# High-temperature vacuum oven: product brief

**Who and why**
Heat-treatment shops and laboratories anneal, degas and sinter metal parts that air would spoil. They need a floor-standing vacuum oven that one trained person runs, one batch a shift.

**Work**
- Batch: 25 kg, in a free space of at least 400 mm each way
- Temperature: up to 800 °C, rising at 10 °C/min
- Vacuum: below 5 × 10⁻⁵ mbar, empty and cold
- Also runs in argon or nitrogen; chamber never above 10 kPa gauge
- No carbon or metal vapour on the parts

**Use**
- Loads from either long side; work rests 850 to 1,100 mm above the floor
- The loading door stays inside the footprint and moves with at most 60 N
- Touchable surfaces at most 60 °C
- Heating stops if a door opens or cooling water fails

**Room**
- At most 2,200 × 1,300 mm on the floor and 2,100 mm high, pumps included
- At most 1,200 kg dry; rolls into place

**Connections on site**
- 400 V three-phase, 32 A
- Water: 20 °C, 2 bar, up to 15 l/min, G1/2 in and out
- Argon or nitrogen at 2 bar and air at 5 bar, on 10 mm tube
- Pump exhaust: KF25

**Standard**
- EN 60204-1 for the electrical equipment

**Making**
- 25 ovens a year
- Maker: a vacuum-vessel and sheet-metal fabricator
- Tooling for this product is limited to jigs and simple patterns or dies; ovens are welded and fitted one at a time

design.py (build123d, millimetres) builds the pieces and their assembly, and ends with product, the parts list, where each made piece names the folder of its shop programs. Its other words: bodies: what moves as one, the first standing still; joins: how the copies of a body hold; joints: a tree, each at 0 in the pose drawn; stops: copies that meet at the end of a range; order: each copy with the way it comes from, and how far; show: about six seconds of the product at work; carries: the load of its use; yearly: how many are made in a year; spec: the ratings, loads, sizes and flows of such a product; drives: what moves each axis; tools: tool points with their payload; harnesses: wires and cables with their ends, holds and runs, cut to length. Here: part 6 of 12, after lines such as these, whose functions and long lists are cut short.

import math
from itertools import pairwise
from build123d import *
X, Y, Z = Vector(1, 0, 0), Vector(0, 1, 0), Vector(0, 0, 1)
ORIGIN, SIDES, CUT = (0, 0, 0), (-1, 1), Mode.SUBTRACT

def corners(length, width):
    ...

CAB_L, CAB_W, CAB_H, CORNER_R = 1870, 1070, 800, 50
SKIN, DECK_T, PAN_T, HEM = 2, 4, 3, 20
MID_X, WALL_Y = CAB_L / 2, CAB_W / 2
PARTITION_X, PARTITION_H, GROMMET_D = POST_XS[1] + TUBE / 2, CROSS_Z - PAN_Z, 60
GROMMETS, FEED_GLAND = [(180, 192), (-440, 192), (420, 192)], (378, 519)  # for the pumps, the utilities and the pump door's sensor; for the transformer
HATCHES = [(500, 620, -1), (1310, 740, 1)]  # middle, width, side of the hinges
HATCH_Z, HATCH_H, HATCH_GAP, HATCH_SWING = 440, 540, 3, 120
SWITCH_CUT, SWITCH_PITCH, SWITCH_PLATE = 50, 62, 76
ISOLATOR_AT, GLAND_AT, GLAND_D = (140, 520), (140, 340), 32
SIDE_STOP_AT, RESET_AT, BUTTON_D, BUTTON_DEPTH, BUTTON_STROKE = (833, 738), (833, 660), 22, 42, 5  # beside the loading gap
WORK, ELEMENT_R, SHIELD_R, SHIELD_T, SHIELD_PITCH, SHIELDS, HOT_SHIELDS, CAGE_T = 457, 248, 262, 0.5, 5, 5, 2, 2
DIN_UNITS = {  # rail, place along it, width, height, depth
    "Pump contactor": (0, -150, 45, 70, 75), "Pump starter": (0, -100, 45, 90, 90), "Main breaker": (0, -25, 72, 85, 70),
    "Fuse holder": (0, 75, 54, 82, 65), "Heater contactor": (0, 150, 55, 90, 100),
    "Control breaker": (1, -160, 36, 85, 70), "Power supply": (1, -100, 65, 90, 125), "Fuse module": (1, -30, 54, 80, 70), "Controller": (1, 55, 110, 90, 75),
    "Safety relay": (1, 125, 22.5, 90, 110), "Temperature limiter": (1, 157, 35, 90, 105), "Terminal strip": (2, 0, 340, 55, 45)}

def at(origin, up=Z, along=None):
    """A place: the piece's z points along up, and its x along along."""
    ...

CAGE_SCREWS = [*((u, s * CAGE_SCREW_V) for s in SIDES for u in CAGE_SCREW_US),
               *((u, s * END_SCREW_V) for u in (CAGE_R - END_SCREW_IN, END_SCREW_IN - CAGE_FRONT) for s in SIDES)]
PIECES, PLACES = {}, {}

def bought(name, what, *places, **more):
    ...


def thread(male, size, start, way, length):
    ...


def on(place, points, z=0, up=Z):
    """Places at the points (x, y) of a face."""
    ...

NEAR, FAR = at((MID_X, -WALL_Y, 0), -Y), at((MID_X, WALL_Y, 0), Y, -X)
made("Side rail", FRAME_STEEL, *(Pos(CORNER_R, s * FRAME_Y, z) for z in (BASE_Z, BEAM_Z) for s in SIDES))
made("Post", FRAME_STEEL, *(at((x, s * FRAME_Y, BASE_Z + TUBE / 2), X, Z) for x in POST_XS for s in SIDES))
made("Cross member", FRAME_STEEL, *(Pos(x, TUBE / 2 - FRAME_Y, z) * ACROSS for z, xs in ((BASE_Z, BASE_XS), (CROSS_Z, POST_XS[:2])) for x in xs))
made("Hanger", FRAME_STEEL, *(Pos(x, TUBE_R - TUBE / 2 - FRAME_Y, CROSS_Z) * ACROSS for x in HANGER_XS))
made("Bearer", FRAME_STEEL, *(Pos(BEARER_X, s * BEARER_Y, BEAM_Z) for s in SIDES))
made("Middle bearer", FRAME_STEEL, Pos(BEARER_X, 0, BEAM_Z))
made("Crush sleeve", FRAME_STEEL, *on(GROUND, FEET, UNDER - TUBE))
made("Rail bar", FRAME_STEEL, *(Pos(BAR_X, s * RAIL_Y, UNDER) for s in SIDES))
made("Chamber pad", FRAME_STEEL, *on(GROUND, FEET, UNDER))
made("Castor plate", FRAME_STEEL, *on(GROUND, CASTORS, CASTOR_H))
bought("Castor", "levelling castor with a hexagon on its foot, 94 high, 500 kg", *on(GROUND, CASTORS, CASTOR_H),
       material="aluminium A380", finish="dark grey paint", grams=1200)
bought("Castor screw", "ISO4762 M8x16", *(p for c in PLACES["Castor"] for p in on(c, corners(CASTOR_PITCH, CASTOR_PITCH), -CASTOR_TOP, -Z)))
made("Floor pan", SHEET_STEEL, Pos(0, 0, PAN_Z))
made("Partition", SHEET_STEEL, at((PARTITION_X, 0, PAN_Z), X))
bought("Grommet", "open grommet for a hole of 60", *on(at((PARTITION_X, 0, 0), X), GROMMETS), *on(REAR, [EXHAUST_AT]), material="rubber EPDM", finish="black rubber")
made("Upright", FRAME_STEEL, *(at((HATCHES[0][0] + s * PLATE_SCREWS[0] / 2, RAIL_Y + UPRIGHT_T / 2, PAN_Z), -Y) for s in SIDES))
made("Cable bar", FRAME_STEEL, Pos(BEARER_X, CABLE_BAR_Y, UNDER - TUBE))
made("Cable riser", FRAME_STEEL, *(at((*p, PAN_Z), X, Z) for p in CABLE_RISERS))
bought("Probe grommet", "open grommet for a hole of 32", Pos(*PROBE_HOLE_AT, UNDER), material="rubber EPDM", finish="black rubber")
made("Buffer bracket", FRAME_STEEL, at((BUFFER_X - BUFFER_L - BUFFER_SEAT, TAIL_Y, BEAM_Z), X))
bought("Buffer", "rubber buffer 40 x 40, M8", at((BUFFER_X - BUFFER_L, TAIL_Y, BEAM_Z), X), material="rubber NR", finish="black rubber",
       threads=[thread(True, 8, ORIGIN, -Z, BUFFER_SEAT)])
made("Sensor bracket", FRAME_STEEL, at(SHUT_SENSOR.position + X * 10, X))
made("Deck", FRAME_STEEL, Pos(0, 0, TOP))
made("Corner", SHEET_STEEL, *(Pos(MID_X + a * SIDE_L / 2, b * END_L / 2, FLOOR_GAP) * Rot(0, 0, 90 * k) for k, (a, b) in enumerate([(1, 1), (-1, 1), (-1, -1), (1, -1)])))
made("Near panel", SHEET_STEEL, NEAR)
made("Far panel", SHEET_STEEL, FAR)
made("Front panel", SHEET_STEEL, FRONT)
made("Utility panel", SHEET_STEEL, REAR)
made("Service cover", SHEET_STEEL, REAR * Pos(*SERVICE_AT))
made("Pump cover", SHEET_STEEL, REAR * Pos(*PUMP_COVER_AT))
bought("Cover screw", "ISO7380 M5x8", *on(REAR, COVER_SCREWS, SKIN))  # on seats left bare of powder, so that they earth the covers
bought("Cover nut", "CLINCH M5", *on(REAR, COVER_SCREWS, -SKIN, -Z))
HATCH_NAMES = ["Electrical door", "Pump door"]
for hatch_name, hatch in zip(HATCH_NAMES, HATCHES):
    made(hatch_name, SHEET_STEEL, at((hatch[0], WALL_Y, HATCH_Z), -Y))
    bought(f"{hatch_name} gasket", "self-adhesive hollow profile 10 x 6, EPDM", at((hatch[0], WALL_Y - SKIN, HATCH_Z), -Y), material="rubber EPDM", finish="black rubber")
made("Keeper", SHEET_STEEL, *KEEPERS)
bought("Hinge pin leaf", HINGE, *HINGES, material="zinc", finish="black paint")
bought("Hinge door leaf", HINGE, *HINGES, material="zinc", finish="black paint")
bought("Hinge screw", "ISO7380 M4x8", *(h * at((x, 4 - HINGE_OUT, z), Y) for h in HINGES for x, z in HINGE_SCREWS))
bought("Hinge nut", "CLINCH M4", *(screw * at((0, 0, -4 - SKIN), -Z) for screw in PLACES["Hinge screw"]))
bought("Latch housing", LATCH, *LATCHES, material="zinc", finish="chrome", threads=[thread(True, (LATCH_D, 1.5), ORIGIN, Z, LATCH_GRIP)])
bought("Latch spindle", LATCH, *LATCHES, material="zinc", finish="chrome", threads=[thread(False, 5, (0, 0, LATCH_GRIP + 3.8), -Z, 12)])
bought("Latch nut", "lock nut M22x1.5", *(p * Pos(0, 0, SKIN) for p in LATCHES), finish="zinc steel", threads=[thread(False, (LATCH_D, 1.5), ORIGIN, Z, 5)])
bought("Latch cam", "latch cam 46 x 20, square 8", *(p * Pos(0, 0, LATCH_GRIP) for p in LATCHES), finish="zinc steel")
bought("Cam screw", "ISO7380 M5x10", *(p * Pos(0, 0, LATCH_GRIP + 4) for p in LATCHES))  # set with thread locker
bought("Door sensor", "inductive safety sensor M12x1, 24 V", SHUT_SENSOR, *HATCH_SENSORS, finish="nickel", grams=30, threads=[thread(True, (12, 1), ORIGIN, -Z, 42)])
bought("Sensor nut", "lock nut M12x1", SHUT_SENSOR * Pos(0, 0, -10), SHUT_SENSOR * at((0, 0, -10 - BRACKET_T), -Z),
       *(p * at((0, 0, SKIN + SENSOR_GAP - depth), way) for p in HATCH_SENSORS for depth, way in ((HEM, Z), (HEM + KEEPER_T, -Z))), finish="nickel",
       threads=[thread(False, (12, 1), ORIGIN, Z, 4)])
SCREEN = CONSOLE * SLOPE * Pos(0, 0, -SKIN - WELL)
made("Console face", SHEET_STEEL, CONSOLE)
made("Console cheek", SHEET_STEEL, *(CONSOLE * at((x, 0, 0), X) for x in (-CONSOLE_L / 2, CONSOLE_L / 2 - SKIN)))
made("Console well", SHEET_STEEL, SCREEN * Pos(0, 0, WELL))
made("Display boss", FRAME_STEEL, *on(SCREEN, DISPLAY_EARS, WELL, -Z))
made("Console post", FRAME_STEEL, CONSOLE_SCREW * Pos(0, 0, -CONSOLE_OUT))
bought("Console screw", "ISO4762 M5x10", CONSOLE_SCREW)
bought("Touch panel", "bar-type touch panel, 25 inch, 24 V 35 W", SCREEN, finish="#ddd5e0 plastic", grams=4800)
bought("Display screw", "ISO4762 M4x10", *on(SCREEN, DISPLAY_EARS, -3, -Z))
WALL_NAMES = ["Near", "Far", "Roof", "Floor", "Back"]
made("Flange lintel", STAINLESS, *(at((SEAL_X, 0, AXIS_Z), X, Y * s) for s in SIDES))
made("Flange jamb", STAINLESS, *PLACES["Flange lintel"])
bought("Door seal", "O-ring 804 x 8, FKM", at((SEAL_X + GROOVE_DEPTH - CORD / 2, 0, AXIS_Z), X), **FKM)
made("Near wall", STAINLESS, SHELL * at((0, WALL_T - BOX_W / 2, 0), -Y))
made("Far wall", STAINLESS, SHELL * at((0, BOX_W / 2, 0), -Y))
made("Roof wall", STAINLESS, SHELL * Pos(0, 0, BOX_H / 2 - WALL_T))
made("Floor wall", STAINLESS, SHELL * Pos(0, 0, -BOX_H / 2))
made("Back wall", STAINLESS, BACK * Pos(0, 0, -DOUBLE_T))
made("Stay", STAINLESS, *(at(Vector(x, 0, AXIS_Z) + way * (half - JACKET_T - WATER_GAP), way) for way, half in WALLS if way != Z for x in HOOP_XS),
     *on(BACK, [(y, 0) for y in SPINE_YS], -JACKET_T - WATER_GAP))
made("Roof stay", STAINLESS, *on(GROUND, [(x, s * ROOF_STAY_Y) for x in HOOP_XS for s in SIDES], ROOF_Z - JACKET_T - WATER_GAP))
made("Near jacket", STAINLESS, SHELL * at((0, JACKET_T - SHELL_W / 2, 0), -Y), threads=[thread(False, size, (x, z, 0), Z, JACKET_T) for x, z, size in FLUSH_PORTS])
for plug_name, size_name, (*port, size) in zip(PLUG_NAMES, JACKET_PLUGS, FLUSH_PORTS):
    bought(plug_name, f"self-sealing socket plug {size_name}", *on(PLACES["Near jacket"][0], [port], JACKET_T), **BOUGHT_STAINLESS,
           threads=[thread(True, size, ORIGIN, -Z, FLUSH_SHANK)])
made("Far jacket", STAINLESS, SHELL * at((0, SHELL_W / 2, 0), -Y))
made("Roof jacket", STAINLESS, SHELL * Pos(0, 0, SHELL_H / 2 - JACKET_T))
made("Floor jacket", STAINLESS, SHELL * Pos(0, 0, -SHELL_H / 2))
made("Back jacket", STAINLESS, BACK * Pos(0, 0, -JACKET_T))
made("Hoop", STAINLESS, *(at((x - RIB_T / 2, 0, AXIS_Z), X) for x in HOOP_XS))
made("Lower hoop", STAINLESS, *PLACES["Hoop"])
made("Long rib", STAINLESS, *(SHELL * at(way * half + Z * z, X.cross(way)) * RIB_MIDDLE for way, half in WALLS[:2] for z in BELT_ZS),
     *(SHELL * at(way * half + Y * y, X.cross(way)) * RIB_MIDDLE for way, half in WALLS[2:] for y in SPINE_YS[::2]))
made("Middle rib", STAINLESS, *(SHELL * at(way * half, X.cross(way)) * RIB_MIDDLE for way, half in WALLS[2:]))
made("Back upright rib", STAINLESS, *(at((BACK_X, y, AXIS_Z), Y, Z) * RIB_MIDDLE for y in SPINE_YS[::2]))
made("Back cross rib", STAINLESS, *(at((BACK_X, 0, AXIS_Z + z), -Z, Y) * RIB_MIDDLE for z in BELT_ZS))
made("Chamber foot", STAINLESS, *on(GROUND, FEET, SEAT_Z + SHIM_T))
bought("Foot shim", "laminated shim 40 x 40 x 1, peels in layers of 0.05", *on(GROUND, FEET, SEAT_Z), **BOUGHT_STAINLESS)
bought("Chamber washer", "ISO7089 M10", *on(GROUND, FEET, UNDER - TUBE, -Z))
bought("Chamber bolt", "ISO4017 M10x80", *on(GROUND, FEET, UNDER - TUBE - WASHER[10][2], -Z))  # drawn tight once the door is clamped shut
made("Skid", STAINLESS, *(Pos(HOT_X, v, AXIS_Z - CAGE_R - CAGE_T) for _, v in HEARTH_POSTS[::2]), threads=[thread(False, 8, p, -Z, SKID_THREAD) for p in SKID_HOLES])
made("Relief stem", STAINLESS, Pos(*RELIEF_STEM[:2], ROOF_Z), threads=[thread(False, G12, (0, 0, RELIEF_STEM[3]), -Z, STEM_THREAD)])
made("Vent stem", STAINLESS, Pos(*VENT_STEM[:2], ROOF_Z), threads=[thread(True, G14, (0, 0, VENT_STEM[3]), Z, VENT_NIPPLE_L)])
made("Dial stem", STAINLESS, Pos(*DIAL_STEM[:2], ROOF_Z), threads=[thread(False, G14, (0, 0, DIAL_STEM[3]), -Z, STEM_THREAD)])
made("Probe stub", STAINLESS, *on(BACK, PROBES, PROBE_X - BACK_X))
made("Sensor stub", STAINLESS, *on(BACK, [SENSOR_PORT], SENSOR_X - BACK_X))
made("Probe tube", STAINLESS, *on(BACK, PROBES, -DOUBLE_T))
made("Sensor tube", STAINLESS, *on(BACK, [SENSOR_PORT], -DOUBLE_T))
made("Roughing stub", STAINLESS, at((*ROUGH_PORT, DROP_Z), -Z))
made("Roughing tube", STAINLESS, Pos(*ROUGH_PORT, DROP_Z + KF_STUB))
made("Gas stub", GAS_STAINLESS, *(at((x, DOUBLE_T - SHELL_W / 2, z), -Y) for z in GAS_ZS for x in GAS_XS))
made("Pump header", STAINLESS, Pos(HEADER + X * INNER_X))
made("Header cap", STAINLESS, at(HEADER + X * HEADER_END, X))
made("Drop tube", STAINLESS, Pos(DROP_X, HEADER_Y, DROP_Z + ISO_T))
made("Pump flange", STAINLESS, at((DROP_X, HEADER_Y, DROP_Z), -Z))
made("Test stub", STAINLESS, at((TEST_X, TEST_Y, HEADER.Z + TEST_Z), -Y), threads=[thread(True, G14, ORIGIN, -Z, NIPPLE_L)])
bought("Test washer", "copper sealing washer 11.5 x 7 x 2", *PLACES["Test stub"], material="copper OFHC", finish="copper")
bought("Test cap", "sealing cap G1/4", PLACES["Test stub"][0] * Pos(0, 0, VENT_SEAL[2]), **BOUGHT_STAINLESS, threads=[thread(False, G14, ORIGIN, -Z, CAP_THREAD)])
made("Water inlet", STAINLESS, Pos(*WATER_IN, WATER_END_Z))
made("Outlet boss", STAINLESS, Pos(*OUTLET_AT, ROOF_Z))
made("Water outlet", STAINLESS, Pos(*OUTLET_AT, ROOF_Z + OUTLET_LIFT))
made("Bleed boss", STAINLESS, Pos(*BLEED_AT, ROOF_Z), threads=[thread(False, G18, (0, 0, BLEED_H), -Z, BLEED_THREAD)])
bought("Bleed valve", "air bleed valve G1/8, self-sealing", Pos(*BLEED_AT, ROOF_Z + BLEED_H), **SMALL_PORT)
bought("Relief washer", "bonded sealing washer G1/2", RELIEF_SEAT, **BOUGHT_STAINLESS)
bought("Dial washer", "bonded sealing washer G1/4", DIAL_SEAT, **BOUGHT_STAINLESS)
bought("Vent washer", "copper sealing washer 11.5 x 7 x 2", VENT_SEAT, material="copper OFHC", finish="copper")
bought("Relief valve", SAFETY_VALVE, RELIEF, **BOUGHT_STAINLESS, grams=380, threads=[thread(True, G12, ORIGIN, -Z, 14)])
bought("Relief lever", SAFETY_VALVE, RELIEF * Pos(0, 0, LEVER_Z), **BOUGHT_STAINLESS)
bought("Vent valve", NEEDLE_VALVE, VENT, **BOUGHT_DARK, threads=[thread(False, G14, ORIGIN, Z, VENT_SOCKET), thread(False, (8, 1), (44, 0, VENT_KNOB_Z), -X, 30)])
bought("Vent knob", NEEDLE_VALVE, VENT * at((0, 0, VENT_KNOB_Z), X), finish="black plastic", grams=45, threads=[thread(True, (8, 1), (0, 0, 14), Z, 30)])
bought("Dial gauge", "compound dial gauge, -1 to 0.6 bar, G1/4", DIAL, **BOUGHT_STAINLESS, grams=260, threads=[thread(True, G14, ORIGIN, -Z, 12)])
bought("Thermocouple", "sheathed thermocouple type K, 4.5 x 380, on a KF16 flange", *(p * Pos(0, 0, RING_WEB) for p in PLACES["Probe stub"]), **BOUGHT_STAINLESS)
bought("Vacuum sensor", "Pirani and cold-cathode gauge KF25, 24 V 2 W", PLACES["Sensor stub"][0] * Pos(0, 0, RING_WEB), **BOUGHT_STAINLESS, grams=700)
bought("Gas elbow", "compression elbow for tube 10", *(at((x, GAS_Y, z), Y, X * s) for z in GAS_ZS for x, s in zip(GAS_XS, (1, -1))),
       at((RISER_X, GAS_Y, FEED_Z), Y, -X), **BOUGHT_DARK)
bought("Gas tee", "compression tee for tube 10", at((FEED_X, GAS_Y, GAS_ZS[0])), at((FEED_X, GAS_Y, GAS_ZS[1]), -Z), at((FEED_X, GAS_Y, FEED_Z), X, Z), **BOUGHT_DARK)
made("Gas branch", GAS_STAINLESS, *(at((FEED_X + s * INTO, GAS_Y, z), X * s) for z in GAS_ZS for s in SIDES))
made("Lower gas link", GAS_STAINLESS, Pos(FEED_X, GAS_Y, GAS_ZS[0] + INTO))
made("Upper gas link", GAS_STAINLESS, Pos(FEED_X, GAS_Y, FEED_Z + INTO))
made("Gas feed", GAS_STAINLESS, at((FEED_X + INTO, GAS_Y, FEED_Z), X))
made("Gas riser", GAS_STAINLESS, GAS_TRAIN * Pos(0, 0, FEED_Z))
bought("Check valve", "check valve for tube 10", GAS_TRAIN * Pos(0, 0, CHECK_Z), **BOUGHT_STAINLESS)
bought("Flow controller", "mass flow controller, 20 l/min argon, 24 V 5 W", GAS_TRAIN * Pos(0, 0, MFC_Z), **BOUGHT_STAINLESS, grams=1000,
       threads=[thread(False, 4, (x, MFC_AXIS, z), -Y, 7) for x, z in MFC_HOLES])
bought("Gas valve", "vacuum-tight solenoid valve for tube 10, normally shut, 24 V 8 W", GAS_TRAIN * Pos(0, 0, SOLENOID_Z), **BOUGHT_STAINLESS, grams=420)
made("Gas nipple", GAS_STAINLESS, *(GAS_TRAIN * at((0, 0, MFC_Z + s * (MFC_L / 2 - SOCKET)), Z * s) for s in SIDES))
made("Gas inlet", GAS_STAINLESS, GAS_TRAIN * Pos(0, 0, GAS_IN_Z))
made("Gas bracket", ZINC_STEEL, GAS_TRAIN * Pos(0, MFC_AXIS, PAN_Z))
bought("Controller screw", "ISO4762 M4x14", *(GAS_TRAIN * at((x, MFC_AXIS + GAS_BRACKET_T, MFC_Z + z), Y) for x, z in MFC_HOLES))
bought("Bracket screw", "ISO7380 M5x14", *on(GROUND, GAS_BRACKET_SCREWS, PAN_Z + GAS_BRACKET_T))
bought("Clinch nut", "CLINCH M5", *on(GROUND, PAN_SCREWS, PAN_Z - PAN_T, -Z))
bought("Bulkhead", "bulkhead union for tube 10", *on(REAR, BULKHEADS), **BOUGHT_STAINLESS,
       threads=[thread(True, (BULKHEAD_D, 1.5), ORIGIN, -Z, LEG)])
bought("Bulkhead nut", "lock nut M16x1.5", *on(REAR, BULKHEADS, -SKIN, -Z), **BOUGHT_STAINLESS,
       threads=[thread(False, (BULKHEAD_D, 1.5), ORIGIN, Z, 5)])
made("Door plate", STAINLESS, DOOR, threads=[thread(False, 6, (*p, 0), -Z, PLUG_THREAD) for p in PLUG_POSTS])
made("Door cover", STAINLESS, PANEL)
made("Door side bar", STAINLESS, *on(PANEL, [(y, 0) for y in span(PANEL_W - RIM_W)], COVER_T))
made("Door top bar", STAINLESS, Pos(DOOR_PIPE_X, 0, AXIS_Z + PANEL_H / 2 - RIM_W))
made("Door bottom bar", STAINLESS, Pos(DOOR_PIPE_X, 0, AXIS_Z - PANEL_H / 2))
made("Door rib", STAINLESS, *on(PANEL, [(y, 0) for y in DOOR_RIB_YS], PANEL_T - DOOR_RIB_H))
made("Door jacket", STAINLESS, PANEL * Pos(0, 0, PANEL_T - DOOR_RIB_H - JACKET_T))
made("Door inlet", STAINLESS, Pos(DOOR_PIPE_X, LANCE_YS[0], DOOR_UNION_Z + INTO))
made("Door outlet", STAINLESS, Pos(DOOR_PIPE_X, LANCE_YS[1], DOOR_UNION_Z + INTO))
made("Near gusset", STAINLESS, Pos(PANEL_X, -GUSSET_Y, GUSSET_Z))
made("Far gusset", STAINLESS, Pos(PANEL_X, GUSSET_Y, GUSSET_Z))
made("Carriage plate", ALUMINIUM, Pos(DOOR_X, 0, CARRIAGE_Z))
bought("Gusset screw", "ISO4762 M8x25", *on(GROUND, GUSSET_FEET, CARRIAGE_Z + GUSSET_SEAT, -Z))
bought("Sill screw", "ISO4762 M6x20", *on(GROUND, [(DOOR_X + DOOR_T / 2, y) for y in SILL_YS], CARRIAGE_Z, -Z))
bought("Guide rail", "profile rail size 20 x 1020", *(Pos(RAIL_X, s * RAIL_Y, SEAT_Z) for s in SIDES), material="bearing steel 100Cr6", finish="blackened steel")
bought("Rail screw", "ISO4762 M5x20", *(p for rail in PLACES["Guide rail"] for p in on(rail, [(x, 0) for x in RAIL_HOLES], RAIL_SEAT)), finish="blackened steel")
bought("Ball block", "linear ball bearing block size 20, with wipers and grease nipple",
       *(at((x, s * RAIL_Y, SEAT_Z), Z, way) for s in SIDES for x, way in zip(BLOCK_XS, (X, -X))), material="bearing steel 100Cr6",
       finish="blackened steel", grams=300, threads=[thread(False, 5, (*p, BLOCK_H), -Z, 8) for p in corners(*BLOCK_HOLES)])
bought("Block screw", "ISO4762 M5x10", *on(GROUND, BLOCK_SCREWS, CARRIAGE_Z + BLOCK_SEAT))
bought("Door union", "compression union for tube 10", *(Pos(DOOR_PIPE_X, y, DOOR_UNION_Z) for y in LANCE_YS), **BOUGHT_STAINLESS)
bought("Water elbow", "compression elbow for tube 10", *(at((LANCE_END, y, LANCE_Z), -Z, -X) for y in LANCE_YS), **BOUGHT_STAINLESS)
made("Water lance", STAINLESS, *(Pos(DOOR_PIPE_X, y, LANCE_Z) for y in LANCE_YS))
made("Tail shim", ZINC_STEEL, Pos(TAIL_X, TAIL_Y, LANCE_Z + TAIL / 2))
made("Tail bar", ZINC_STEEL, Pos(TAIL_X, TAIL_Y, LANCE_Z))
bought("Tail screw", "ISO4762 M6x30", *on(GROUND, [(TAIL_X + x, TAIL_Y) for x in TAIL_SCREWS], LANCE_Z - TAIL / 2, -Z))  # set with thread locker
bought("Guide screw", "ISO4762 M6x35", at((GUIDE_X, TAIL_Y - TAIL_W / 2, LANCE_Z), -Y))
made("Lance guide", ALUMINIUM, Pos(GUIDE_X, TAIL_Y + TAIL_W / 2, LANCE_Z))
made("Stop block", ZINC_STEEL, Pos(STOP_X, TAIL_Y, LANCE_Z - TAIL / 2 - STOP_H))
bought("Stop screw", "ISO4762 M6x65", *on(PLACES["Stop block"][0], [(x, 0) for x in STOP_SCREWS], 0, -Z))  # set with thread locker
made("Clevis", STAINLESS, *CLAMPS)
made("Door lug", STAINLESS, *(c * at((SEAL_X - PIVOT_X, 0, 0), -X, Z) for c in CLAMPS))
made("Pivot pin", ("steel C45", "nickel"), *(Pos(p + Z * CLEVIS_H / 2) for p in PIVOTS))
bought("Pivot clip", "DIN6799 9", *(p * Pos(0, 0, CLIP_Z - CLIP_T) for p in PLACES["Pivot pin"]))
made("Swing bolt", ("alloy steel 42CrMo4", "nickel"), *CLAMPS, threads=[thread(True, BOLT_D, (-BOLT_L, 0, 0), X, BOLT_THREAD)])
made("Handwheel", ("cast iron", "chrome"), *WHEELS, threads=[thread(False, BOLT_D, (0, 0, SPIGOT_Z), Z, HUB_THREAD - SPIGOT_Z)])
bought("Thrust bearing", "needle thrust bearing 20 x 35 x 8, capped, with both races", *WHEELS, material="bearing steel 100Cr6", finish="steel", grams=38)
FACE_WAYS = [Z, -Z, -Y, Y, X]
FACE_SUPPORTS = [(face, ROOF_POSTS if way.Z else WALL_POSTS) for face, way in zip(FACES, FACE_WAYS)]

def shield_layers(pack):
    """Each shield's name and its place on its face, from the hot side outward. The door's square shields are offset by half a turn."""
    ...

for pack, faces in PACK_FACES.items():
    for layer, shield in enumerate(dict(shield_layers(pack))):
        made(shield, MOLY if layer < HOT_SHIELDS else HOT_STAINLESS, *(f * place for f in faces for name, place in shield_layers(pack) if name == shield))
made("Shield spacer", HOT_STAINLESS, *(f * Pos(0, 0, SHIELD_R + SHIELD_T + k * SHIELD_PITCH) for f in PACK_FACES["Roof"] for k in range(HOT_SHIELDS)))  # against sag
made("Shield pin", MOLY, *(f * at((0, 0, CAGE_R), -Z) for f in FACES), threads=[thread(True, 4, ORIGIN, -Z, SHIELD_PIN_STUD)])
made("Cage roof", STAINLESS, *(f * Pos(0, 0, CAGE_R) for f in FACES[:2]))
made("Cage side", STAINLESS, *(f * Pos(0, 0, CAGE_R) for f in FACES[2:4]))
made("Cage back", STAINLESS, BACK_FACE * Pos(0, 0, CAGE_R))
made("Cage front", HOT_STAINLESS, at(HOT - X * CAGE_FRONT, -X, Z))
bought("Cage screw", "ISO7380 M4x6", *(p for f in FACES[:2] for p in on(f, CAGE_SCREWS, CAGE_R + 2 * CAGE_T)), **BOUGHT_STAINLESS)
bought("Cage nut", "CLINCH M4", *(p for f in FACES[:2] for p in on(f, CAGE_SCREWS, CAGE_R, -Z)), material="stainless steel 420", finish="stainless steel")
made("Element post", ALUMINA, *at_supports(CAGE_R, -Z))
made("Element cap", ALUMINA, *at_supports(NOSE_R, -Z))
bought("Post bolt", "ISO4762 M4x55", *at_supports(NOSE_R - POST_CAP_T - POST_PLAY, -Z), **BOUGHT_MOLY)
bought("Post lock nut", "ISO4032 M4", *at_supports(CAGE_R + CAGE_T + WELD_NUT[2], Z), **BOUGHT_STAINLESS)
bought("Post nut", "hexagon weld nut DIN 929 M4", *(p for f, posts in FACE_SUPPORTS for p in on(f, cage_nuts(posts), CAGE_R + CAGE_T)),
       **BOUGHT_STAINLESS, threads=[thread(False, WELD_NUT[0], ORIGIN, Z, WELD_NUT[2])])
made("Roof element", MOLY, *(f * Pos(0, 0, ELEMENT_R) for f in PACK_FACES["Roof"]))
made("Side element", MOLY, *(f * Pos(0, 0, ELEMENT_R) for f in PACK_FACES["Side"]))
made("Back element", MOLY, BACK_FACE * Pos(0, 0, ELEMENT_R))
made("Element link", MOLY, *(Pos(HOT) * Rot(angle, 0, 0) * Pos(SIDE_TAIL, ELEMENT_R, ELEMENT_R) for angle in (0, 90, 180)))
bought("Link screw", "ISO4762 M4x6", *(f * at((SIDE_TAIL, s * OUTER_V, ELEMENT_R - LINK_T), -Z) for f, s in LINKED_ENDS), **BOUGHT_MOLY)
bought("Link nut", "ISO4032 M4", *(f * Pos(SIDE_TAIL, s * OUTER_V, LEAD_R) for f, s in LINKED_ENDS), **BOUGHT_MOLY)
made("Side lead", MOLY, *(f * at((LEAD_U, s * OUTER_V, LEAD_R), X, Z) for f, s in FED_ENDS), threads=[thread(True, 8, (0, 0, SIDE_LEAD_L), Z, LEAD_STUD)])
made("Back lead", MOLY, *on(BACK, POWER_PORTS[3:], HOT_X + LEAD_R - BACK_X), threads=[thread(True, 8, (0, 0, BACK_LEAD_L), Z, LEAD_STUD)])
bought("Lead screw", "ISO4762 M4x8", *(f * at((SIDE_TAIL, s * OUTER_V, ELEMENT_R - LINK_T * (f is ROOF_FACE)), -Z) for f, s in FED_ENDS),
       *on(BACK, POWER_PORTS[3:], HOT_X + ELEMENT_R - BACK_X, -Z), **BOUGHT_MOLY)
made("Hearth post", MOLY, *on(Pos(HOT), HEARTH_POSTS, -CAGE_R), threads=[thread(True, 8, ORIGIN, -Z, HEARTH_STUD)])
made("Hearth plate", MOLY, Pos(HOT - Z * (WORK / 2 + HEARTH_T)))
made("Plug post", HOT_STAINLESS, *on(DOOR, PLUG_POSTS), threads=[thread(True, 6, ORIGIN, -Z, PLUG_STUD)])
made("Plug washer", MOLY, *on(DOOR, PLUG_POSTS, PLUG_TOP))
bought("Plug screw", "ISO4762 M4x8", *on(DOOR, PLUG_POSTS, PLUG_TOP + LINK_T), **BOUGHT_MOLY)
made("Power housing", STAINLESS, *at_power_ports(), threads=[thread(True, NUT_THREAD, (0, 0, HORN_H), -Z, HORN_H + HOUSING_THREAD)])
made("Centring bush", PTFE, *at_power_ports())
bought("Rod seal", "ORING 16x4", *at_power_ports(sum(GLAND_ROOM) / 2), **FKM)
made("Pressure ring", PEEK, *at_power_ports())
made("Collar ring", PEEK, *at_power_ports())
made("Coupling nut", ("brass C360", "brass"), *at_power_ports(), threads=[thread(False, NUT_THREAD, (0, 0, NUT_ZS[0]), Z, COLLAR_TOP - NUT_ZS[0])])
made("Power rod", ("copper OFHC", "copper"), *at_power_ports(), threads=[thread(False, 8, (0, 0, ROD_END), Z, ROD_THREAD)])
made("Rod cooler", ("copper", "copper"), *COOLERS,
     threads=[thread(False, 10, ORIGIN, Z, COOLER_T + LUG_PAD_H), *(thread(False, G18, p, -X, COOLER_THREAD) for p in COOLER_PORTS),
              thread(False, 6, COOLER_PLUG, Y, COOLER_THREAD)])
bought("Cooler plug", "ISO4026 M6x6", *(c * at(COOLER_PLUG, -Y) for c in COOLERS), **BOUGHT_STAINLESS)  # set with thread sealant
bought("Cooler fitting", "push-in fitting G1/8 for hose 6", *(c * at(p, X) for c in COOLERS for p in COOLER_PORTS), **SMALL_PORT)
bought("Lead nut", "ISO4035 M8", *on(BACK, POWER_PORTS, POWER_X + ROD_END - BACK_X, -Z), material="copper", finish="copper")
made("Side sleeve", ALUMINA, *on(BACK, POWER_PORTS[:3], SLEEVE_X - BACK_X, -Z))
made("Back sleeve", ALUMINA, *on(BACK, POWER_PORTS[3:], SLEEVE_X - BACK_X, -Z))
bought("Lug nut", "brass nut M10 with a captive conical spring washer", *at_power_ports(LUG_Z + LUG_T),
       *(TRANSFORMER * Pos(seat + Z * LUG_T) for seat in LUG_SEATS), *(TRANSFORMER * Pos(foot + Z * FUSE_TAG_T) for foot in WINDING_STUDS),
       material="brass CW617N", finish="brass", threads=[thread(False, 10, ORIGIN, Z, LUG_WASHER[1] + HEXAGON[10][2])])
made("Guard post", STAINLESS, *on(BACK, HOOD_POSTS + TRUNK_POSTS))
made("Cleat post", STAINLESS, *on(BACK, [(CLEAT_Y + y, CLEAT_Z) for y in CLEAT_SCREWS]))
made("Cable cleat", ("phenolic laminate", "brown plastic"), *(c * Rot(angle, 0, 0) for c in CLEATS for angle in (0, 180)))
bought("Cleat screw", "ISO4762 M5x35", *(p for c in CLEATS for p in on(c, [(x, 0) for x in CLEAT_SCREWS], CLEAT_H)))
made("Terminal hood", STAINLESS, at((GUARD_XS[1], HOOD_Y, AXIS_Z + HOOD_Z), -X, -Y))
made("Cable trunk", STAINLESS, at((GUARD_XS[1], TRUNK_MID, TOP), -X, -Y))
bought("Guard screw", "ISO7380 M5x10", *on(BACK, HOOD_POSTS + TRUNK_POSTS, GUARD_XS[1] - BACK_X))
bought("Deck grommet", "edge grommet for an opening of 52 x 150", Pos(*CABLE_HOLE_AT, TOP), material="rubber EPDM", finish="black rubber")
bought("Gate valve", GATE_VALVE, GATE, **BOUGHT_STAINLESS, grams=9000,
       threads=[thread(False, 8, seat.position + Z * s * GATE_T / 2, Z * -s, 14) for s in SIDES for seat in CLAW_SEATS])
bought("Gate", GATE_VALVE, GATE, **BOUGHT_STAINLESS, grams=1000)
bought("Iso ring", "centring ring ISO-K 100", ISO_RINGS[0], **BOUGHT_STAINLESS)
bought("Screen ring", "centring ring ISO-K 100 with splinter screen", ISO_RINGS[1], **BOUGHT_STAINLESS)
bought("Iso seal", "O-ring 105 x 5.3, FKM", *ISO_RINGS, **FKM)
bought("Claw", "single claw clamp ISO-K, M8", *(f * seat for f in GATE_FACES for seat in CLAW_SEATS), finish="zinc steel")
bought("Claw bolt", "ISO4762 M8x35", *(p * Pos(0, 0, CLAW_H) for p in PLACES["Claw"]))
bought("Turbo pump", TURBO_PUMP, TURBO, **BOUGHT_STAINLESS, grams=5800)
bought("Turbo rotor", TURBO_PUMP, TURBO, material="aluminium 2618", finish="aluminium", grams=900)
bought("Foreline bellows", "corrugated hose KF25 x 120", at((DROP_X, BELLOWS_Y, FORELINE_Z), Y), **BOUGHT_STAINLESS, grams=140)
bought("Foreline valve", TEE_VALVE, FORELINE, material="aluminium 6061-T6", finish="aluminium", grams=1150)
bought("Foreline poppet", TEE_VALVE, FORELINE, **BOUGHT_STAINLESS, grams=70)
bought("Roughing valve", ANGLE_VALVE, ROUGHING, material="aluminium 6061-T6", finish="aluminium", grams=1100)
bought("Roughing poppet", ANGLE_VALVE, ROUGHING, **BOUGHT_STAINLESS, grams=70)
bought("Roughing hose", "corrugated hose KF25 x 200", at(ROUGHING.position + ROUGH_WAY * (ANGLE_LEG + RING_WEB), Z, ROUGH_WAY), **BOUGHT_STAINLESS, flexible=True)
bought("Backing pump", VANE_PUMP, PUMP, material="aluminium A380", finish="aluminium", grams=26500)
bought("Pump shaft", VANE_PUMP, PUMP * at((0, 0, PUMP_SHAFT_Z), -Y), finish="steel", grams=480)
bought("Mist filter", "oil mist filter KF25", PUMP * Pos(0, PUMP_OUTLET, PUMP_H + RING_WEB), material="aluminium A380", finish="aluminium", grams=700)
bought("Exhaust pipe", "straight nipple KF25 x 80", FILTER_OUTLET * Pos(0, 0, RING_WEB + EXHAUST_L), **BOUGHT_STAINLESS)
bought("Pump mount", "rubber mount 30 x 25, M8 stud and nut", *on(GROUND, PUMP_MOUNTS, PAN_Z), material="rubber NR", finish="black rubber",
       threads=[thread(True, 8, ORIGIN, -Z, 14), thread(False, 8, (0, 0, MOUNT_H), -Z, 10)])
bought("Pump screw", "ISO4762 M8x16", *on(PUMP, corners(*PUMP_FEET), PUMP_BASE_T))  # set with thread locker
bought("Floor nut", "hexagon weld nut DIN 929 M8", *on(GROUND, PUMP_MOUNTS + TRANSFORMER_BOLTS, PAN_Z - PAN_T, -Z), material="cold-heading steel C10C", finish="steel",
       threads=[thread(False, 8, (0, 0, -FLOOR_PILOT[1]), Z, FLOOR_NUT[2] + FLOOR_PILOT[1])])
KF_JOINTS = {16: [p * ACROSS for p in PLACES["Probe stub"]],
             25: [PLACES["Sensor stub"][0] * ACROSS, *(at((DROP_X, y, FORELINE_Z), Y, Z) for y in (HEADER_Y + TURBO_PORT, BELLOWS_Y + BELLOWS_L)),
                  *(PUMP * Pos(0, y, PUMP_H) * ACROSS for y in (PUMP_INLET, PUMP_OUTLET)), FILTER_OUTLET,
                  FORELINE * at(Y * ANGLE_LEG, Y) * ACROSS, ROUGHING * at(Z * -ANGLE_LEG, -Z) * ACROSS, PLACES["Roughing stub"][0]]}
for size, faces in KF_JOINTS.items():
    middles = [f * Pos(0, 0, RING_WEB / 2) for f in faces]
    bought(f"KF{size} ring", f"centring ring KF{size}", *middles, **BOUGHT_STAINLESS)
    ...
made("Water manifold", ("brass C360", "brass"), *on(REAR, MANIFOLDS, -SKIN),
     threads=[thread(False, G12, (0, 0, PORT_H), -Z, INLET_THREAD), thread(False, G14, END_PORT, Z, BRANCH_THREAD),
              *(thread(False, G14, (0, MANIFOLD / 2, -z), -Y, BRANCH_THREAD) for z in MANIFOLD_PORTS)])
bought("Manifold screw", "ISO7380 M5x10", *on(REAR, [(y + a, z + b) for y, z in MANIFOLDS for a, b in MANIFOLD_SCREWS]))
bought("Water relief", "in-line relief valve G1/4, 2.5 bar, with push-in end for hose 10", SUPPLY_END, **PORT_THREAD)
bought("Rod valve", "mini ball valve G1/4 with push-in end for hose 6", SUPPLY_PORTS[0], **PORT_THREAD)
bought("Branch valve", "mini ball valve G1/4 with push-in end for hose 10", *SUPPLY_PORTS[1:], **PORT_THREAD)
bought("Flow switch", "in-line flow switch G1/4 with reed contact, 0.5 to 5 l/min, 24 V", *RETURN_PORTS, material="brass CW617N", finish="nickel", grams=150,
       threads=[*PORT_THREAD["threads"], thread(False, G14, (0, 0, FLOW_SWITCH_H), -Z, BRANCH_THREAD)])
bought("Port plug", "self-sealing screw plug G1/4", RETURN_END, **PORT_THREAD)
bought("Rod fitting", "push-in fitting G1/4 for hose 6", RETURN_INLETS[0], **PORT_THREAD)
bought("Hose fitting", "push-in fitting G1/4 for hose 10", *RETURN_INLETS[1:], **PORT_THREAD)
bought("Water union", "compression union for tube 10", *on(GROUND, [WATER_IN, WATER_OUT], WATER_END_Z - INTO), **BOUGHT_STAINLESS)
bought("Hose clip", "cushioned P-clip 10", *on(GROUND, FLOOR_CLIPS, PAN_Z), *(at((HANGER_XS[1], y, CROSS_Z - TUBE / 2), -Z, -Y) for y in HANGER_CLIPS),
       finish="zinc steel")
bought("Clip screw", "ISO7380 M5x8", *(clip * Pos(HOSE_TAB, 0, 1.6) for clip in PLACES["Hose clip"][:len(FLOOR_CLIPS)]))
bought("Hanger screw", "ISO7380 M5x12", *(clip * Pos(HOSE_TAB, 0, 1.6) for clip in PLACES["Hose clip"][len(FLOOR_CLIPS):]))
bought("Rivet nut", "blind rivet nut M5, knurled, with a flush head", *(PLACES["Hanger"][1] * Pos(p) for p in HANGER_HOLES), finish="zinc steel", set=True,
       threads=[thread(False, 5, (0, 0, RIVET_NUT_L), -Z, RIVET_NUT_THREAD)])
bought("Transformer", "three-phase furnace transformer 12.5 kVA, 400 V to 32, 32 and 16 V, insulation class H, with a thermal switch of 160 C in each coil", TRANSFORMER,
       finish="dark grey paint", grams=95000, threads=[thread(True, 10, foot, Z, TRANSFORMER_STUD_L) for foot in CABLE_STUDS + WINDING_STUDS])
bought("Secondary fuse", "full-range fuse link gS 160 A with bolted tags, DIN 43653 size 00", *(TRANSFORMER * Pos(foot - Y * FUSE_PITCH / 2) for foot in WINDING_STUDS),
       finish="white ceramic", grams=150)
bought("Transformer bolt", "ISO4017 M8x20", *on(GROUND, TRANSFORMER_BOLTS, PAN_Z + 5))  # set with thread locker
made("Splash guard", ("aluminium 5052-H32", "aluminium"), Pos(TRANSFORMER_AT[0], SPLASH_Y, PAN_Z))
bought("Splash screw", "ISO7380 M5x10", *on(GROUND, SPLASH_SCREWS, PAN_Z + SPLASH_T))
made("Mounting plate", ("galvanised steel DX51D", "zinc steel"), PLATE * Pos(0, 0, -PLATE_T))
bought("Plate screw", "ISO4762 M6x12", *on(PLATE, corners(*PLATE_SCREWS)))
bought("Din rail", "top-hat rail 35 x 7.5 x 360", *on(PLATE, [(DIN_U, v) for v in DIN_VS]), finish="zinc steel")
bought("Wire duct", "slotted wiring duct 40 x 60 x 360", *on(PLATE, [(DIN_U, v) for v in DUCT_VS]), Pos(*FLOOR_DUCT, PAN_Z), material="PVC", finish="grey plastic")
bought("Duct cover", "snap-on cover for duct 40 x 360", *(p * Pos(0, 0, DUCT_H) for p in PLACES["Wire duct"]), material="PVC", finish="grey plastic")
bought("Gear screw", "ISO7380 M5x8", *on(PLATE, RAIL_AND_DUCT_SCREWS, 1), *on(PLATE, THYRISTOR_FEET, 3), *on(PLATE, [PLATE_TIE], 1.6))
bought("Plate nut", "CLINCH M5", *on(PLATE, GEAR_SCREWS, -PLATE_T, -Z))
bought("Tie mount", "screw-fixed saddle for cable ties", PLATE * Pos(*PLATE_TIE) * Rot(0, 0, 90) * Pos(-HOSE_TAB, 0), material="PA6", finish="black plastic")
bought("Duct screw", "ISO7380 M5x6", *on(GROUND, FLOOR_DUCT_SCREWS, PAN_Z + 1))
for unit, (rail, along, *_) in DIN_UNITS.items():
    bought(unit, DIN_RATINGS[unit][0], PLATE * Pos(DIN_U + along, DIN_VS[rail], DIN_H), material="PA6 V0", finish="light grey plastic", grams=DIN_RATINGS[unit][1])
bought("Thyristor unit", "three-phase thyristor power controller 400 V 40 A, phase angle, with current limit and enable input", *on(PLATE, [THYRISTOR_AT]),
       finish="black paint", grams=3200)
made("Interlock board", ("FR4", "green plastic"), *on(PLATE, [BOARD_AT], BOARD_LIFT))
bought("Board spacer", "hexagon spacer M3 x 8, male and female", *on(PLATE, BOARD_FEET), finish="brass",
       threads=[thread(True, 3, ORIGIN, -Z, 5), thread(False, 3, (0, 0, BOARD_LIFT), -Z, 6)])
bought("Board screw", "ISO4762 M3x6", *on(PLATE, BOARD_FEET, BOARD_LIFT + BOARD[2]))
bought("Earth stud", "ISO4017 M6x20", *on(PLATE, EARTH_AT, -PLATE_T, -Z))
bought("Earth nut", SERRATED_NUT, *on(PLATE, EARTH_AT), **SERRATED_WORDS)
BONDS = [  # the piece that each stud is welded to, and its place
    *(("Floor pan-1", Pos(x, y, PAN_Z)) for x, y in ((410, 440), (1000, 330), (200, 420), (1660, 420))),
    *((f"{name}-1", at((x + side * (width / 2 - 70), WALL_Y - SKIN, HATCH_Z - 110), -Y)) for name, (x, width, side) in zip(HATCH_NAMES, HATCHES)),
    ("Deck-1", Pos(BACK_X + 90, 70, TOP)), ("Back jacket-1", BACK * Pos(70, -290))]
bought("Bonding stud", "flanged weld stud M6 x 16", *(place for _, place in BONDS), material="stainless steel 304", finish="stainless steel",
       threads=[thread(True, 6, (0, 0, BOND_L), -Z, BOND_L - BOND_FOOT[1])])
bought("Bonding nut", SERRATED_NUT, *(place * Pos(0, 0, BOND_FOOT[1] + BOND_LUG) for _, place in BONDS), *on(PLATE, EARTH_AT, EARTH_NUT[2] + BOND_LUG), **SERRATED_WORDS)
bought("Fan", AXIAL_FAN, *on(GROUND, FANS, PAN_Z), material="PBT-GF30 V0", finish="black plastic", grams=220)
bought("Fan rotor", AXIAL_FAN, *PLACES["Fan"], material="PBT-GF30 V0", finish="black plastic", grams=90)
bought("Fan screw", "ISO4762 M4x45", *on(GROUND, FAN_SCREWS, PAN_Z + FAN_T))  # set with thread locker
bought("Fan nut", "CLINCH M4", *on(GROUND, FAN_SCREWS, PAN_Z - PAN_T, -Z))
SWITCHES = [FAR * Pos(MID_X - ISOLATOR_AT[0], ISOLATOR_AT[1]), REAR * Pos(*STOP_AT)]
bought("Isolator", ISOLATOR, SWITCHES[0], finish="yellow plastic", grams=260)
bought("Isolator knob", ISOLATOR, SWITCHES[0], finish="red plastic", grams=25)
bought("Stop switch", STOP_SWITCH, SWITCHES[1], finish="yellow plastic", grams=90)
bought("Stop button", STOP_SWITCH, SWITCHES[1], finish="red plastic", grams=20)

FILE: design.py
BUTTONS = on(FAR, [(MID_X - x, z) for x, z in (SIDE_STOP_AT, RESET_AT)])
SIDE_STOP, RESET = "emergency stop switch 22, latching, two break contacts", "push button switch 22, spring return, one make contact"
BUTTON_THREAD = [thread(True, (BUTTON_D, 1.5), ORIGIN, -Z, BUTTON_DEPTH)]
bought("Side stop switch", SIDE_STOP, BUTTONS[0], finish="yellow plastic", grams=45, threads=BUTTON_THREAD)
bought("Side stop button", SIDE_STOP, BUTTONS[0], finish="red plastic", grams=20)
bought("Reset switch", RESET, BUTTONS[1], finish="black plastic", grams=30, threads=BUTTON_THREAD)
bought("Reset button", RESET, BUTTONS[1], finish="blue plastic", grams=6)
bought("Button nut", "lock nut M22x1.5, 26 across flats", *(p * at((0, 0, -SKIN), -Z) for p in BUTTONS), finish="zinc steel",
       threads=[thread(False, (BUTTON_D, 1.5), ORIGIN, Z, 5)])
bought("Switch screw", "ISO7380 M4x8", *(p for switch in SWITCHES for p in on(switch, corners(SWITCH_PITCH, SWITCH_PITCH), 4)))
bought("Switch nut", "CLINCH M4", *(p for switch in SWITCHES for p in on(switch, corners(SWITCH_PITCH, SWITCH_PITCH), -SKIN, -Z)))
GLANDS = [FAR * Pos(MID_X - GLAND_AT[0], GLAND_AT[1]), at((PARTITION_X, *FEED_GLAND), -X)]
bought("Mains gland", "cable gland M32x1.5", *GLANDS, material="PA6", finish="grey plastic", threads=[thread(True, (GLAND_D, 1.5), ORIGIN, -Z, 12)])
bought("Gland nut", "lock nut M32x1.5", *(p * at((0, 0, -SKIN), -Z) for p in GLANDS), material="PA6", finish="grey plastic",
       threads=[thread(False, (GLAND_D, 1.5), ORIGIN, Z, 7)])


# ================================================================ joins
def every(*names):
    return [f"{name}-{k + 1}" for name in names for k in range(len(PLACES[name]))]


def some(name, *numbers):
    return [f"{name}-{k}" for k in numbers]


def lot(name, k, size):
    """The k-th lot of so many copies, counted from 0."""
    return every(name)[k * size:(k + 1) * size]


def on_wall(name, k, more=0):
    """The copies on the k-th heated wall, which has one for each post, and so many more."""
    counts = [len(posts) + more for _, posts in FACE_SUPPORTS]
    return every(name)[sum(counts[:k]):sum(counts[:k + 1])]


def each_to_each(these, those, how="weld"):
    return [[a, b, how] for a in these for b in those]


def one_to_one(these, those, how="weld"):
    return [[a, b, how] for a, b in zip(these, those, strict=True)]


WALL_COPIES, JACKET_COPIES = ([f"{side} {layer}-1" for side in WALL_NAMES] for layer in ("wall", "jacket"))
FLANGE_BARS = every("Flange jamb") + some("Flange lintel", 2, 1)
STEMS, BACK_STUBS = every("Relief stem", "Vent stem", "Dial stem"), every("Probe tube", "Sensor tube", "Power housing")
WALL_STAYS = [lot("Stay", 0, 3), lot("Stay", 1, 3), every("Roof stay"), lot("Stay", 2, 3), lot("Stay", 3, 3)]
WALL_RIBS = [lot("Long rib", 0, 3), lot("Long rib", 1, 3), [*lot("Long rib", 3, 2), "Middle rib-1"], [*lot("Long rib", 4, 2), "Middle rib-2"]]
# MIG fillets in the frame, stitches behind the skin
CABINET_JOINS = [
    *each_to_each(lot("Cross member", 0, 6), lot("Side rail", 0, 2)),
    *(j for k in (0, 1) for j in each_to_each(every("Post")[k::2], every("Side rail")[k::2])),
    *(j for k in (0, 1) for j in each_to_each(some("Cross member", 7 + k), lot("Post", k, 2))),
    *each_to_each(every("Hanger"), lot("Side rail", 1, 2)),
    *each_to_each(every("Bearer", "Middle bearer"), ["Cross member-8", "Hanger-2"]), *one_to_one(every("Crush sleeve"), some("Bearer", 1, 1, 2, 2)),
    *each_to_each(every("Rail bar"), ["Cross member-7", "Cross member-8", "Hanger-1"]), *one_to_one(every("Chamber pad"), some("Bearer", 1, 1, 2, 2)),
    *one_to_one(every("Castor plate"), some("Side rail", 1, 2, 1, 2)), *one_to_one(every("Castor plate"), some("Cross member", 1, 1, 3, 3)),
    *each_to_each(["Floor pan-1"], lot("Cross member", 0, 6) + every("Floor nut")),
    *each_to_each(["Partition-1"], ["Floor pan-1", "Cross member-8"]),
    *each_to_each(["Cable bar-1"], ["Cross member-8", "Hanger-2"]), *one_to_one(every("Cable riser"), ["Cross member-8", "Hanger-2"]),
    *each_to_each(["Floor pan-1"], every("Cable riser")), *one_to_one([copy for copy, _ in BONDS], every("Bonding stud")),
    *each_to_each(every("Upright"), ["Floor pan-1", "Rail bar-2"]),
    *each_to_each(every("Buffer bracket", "Sensor bracket"), ["Bearer-1"]),
    *each_to_each(["Deck-1"], lot("Side rail", 1, 2) + every("Bearer", "Middle bearer", "Corner", "Front panel", "Utility panel")),
    *each_to_each(["Near panel-1"], [*some("Side rail", 1, 3), *some("Corner", 3, 4)]),
    *each_to_each(["Far panel-1"], [*some("Side rail", 2, 4), *some("Corner", 1, 2), *every("Keeper")]),
    *each_to_each(["Front panel-1"], some("Corner", 2, 3)), *each_to_each(["Utility panel-1"], some("Corner", 1, 4)),
    *each_to_each(["Console face-1"], every("Console cheek", "Console well", "Display boss", "Console post")),
    *([f"{name} gasket-1", "Far panel-1", "glue"] for name in HATCH_NAMES)]
# TIG: tight seams on the vacuum side and round the jacket, full-length seams to the stays, stitches along the ribs.
CHAMBER_JOINS = [
    *each_to_each(every("Flange jamb"), every("Flange lintel")),
    *(j for box in (WALL_COPIES, JACKET_COPIES) for j in one_to_one(box[:4], FLANGE_BARS) + each_to_each(box[:4], box[4:]) + each_to_each(box[:2], box[2:4] + FLANGE_BARS[2:])),
    *(j for k in range(5) for j in each_to_each(WALL_STAYS[k], [WALL_COPIES[k], JACKET_COPIES[k]])),
    *each_to_each(every("Hoop"), JACKET_COPIES[0:4:2]), *each_to_each(every("Lower hoop"), JACKET_COPIES[1:4:2]), *one_to_one(every("Hoop"), every("Lower hoop")),
    *(j for k in range(4) for j in each_to_each(WALL_RIBS[k], [JACKET_COPIES[k]])),
    *each_to_each(every("Back upright rib", "Back cross rib", "Guard post", "Cleat post"), ["Back jacket-1"]),
    *each_to_each(every("Bleed boss", "Outlet boss"), ["Roof jacket-1"]), ["Water outlet-1", "Outlet boss-1", "weld"],
    *one_to_one(every("Chamber foot"), some("Lower hoop", 1, 3, 1, 3)), *each_to_each(every("Skid"), ["Floor wall-1"]),
    *each_to_each(STEMS, ["Roof wall-1", "Roof jacket-1"]), *each_to_each(every("Gas stub"), ["Near wall-1", "Near jacket-1"]),
    *each_to_each([*BACK_STUBS, "Pump header-1"], ["Back wall-1", "Back jacket-1"]),
    *each_to_each(["Pump header-1"], every("Header cap", "Drop tube", "Test stub")), ["Pump flange-1", "Drop tube-1", "weld"],
    *one_to_one(every("Probe stub", "Sensor stub", "Roughing stub"), every("Probe tube", "Sensor tube", "Roughing tube")),
    *each_to_each(["Roughing tube-1"], ["Floor wall-1", "Floor jacket-1"]), ["Water inlet-1", "Floor jacket-1", "weld"],
    *one_to_one(every("Clevis"), some("Flange jamb", 1, 1, 2, 2))]
CAGE_WALLS = every("Cage roof", "Cage side", "Cage back")
CAGE_JOINS = [j for k, wall in enumerate(CAGE_WALLS) for j in each_to_each(on_wall("Post nut", k, 1), [wall])]  # projection welds
DOOR_BARS = every("Door side bar", "Door top bar", "Door bottom bar")
# TIG fillets on both sides of ribs and bars, laid while the box is open. The jacket shuts it, and is pressure-tested before the cover goes on;
# the cover's lower seam is stitched, so that the room behind it breathes and a leak shows
DOOR_JOINS = [
    *each_to_each(DOOR_BARS, ["Door plate-1", "Door jacket-1", "Door cover-1"]), *each_to_each(DOOR_BARS[:2], DOOR_BARS[2:]),
    *each_to_each(every("Door rib"), ["Door plate-1", "Door jacket-1", *DOOR_BARS[2:]]),
    *each_to_each(every("Door inlet", "Door outlet"), ["Door bottom bar-1"]), *each_to_each(every("Door lug"), ["Door plate-1"]),
    *each_to_each(every("Near gusset", "Far gusset"), ["Door cover-1"]), *one_to_one(every("Thrust bearing"), every("Handwheel"), "press")]
PIPE_ENDS = {
    **{f"Gas branch-{k + 1}": [f"Gas elbow-{k + 1}", f"Gas tee-{k // 2 + 1}"] for k in range(4)}, **{f"Gas stub-{k}": [f"Gas elbow-{k}"] for k in range(1, 5)},
    "Lower gas link-1": some("Gas tee", 1, 3), "Upper gas link-1": some("Gas tee", 2, 3), "Gas feed-1": ["Gas tee-3", "Gas elbow-5"],
    "Gas riser-1": ["Gas elbow-5", "Gas valve-1"], "Gas nipple-2": ["Gas valve-1", "Flow controller-1"], "Gas nipple-1": ["Flow controller-1", "Check valve-1"],
    "Gas inlet-1": ["Check valve-1", "Bulkhead-1"], "Water inlet-1": ["Water union-1"], "Water outlet-1": ["Water union-2"],
    "Door inlet-1": ["Door union-1"], "Door outlet-1": ["Door union-2"], **{f"Water lance-{k}": [f"Door union-{k}", f"Water elbow-{k}"] for k in (1, 2)}}
CLAMPED_FLANGES = {
    16: [["Probe stub-1", "Thermocouple-1"], ["Probe stub-2", "Thermocouple-2"]],
    25: [["Sensor stub-1", "Vacuum sensor-1"], ["Turbo pump-1", "Foreline bellows-1"], ["Foreline bellows-1", "Foreline valve-1"],
         ["Backing pump-1", "Foreline valve-1"], ["Backing pump-1", "Mist filter-1"], ["Mist filter-1", "Exhaust pipe-1"],
         ["Foreline valve-1", "Roughing valve-1"], ["Roughing valve-1", "Roughing hose-1"], ["Roughing stub-1", "Roughing hose-1"]]}
CLINCHED = {
    "Floor pan-1": every("Clinch nut", "Fan nut"), "Mounting plate-1": every("Plate nut"), "Utility panel-1": lot("Switch nut", 1, 4) + every("Cover nut"),
    "Far panel-1": every("Hinge nut")[::4] + every("Hinge nut")[1::4] + lot("Switch nut", 0, 4),
    **{f"{name}-1": lot("Hinge nut", 4 * k + 1, 2) + lot("Hinge nut", 4 * k + 3, 2) for k, name in enumerate(HATCH_NAMES)},
    **{sheet: lot("Cage nut", k, len(CAGE_SCREWS)) for k, sheet in enumerate(every("Cage roof"))}}
SERVICE_JOINS = [
    *([tube, end, "crimp"] for tube, ends in PIPE_ENDS.items() for end in ends),
    *(j for size, joints in CLAMPED_FLANGES.items() for k, flanges in enumerate(joints) for j in each_to_each(lot(f"KF{size} jaw", k, 2), flanges, "clamp")),
    *each_to_each(["Hearth plate-1"], every("Hearth post"), "rests"), *each_to_each(every("Rivet nut"), ["Hanger-2"], "stake"),
    *([nut, sheet, "press"] for sheet, nuts in CLINCHED.items() for nut in nuts),
    *([f"{unit}-1", f"Din rail-{rail + 1}", "snap"] for unit, (rail, *_) in DIN_UNITS.items()), *one_to_one(every("Duct cover"), every("Wire duct"), "snap")]


# ================================================================ order of assembly
def put(copies, way=None, travel=60, **more):
    copies = [copies] if isinstance(copies, str) else copies
    return {"put": copies, **({} if way is None else {"from": list(way), "travel": travel}), **more}


def lead_in(copies, *moves):
    return put(copies, path=[list(move) for move in moves])


def place_of(copy):
    name, _, number = copy.rpartition("-")
    return PLACES[name][int(number) - 1]


def reach_in(copies, *moves, hatch=1):
    """One step a copy: in through the middle of a service door, and over to where these last moves begin."""
    starts = [sum(moves, place_of(copy).position) for copy in copies]
    return [lead_in(copy, *moves, X * (HATCHES[hatch][0] - p.X), Z * (HATCH_Z - p.Z), Y * (CAB_W - p.Y)) for copy, p in zip(copies, starts)]


def group(name, *steps):
    return {"group": name, "steps": list(steps)}


def outward(place):
    return place.z_axis.direction


def clinch_steps(sheet):
    """A sheet on the bench, and the nuts that are pressed into it."""
    nuts = CLINCHED.get(sheet)
    return [put(sheet), put(nuts, outward(place_of(nuts[0])), 30)] if nuts else [put(sheet)]


def shield_steps(pack, side, way):
    """The shields of one face, from the cold side inward."""
    names = [name for name, _ in shield_layers(pack)]
    shields = [lot(name, side, names.count(name))[names[:k].count(name)] for k, name in enumerate(names)]
    spacers = lot("Shield spacer", side, HOT_SHIELDS) if pack == "Roof" else []
    return [put(copy, way) for k, shield in enumerate(shields) for copy in (shield, *spacers[k:k + 1])][::-1]


def heated_wall(k, name, pack, side, strip):
    """One wall of the hot zone, stacked on the bench."""
    inward = -FACE_WAYS[k]
    return group(name, *clinch_steps(CAGE_WALLS[k]), put(on_wall("Post nut", k, 1), -inward, 20), *shield_steps(pack, side, inward), put(f"Shield pin-{k + 1}", inward),
                 put(on_wall("Element post", k), inward), put(strip, inward), put(on_wall("Element cap", k), inward), put(on_wall("Post bolt", k), inward, 70),
                 put(on_wall("Post lock nut", k), -inward, 20))


def conductor_steps(k, inner, tube):
    """The rod takes its seal on the bench, in sight, before the lead and its nut are screwed on."""
    return [group(f"conductor {k}", put(f"Power rod-{k}"), *(put(f"{name}-{k}", -X, 100) for name in ("Pressure ring", "Rod seal", "Centring bush")),
                  group(f"lead {k}", put(inner), put(f"Lead nut-{k}", X, 30), put(tube, -X, 200)), put(f"@lead {k}", -X, 30)),
            put(f"@conductor {k}", X, 320)]


def kf_seal(size, k):
    way = outward(KF_JOINTS[size][k - 1])
    return [put(f"KF{size} ring-{k}", way, 20), put(f"KF{size} seal-{k}", way, 20)]


def kf_clamp(size, k):
    jaws, screws = lot(f"KF{size} jaw", k - 1, 2), lot(f"KF{size} screw", k - 1, 2)
    return [put(copy, outward(place_of(screw)), 28) for copy, screw in zip(jaws + screws, 2 * screws)]


def hatch_steps(k):
    name, n = HATCH_NAMES[k], k + 1
    return [group(name, *clinch_steps(f"{name}-1"), put(f"Bonding stud-{4 + n}", -Y), put(f"Bonding nut-{4 + n}", -Y), put([f"Latch housing-{n}", f"Latch spindle-{n}"], Y),
                  put(f"Latch nut-{n}", -Y), put(f"Latch cam-{n}", -Y), put(f"Cam screw-{n}", -Y)),
            put(f"{name} gasket-1", Y), put(f"@{name}", Y),
            *(put([f"Hinge pin leaf-{h}", f"Hinge door leaf-{h}"], Y) for h in (2 * n - 1, 2 * n)), put(lot("Hinge screw", k, 8), Y)]


BEHIND_SCREEN = -outward(SCREEN)
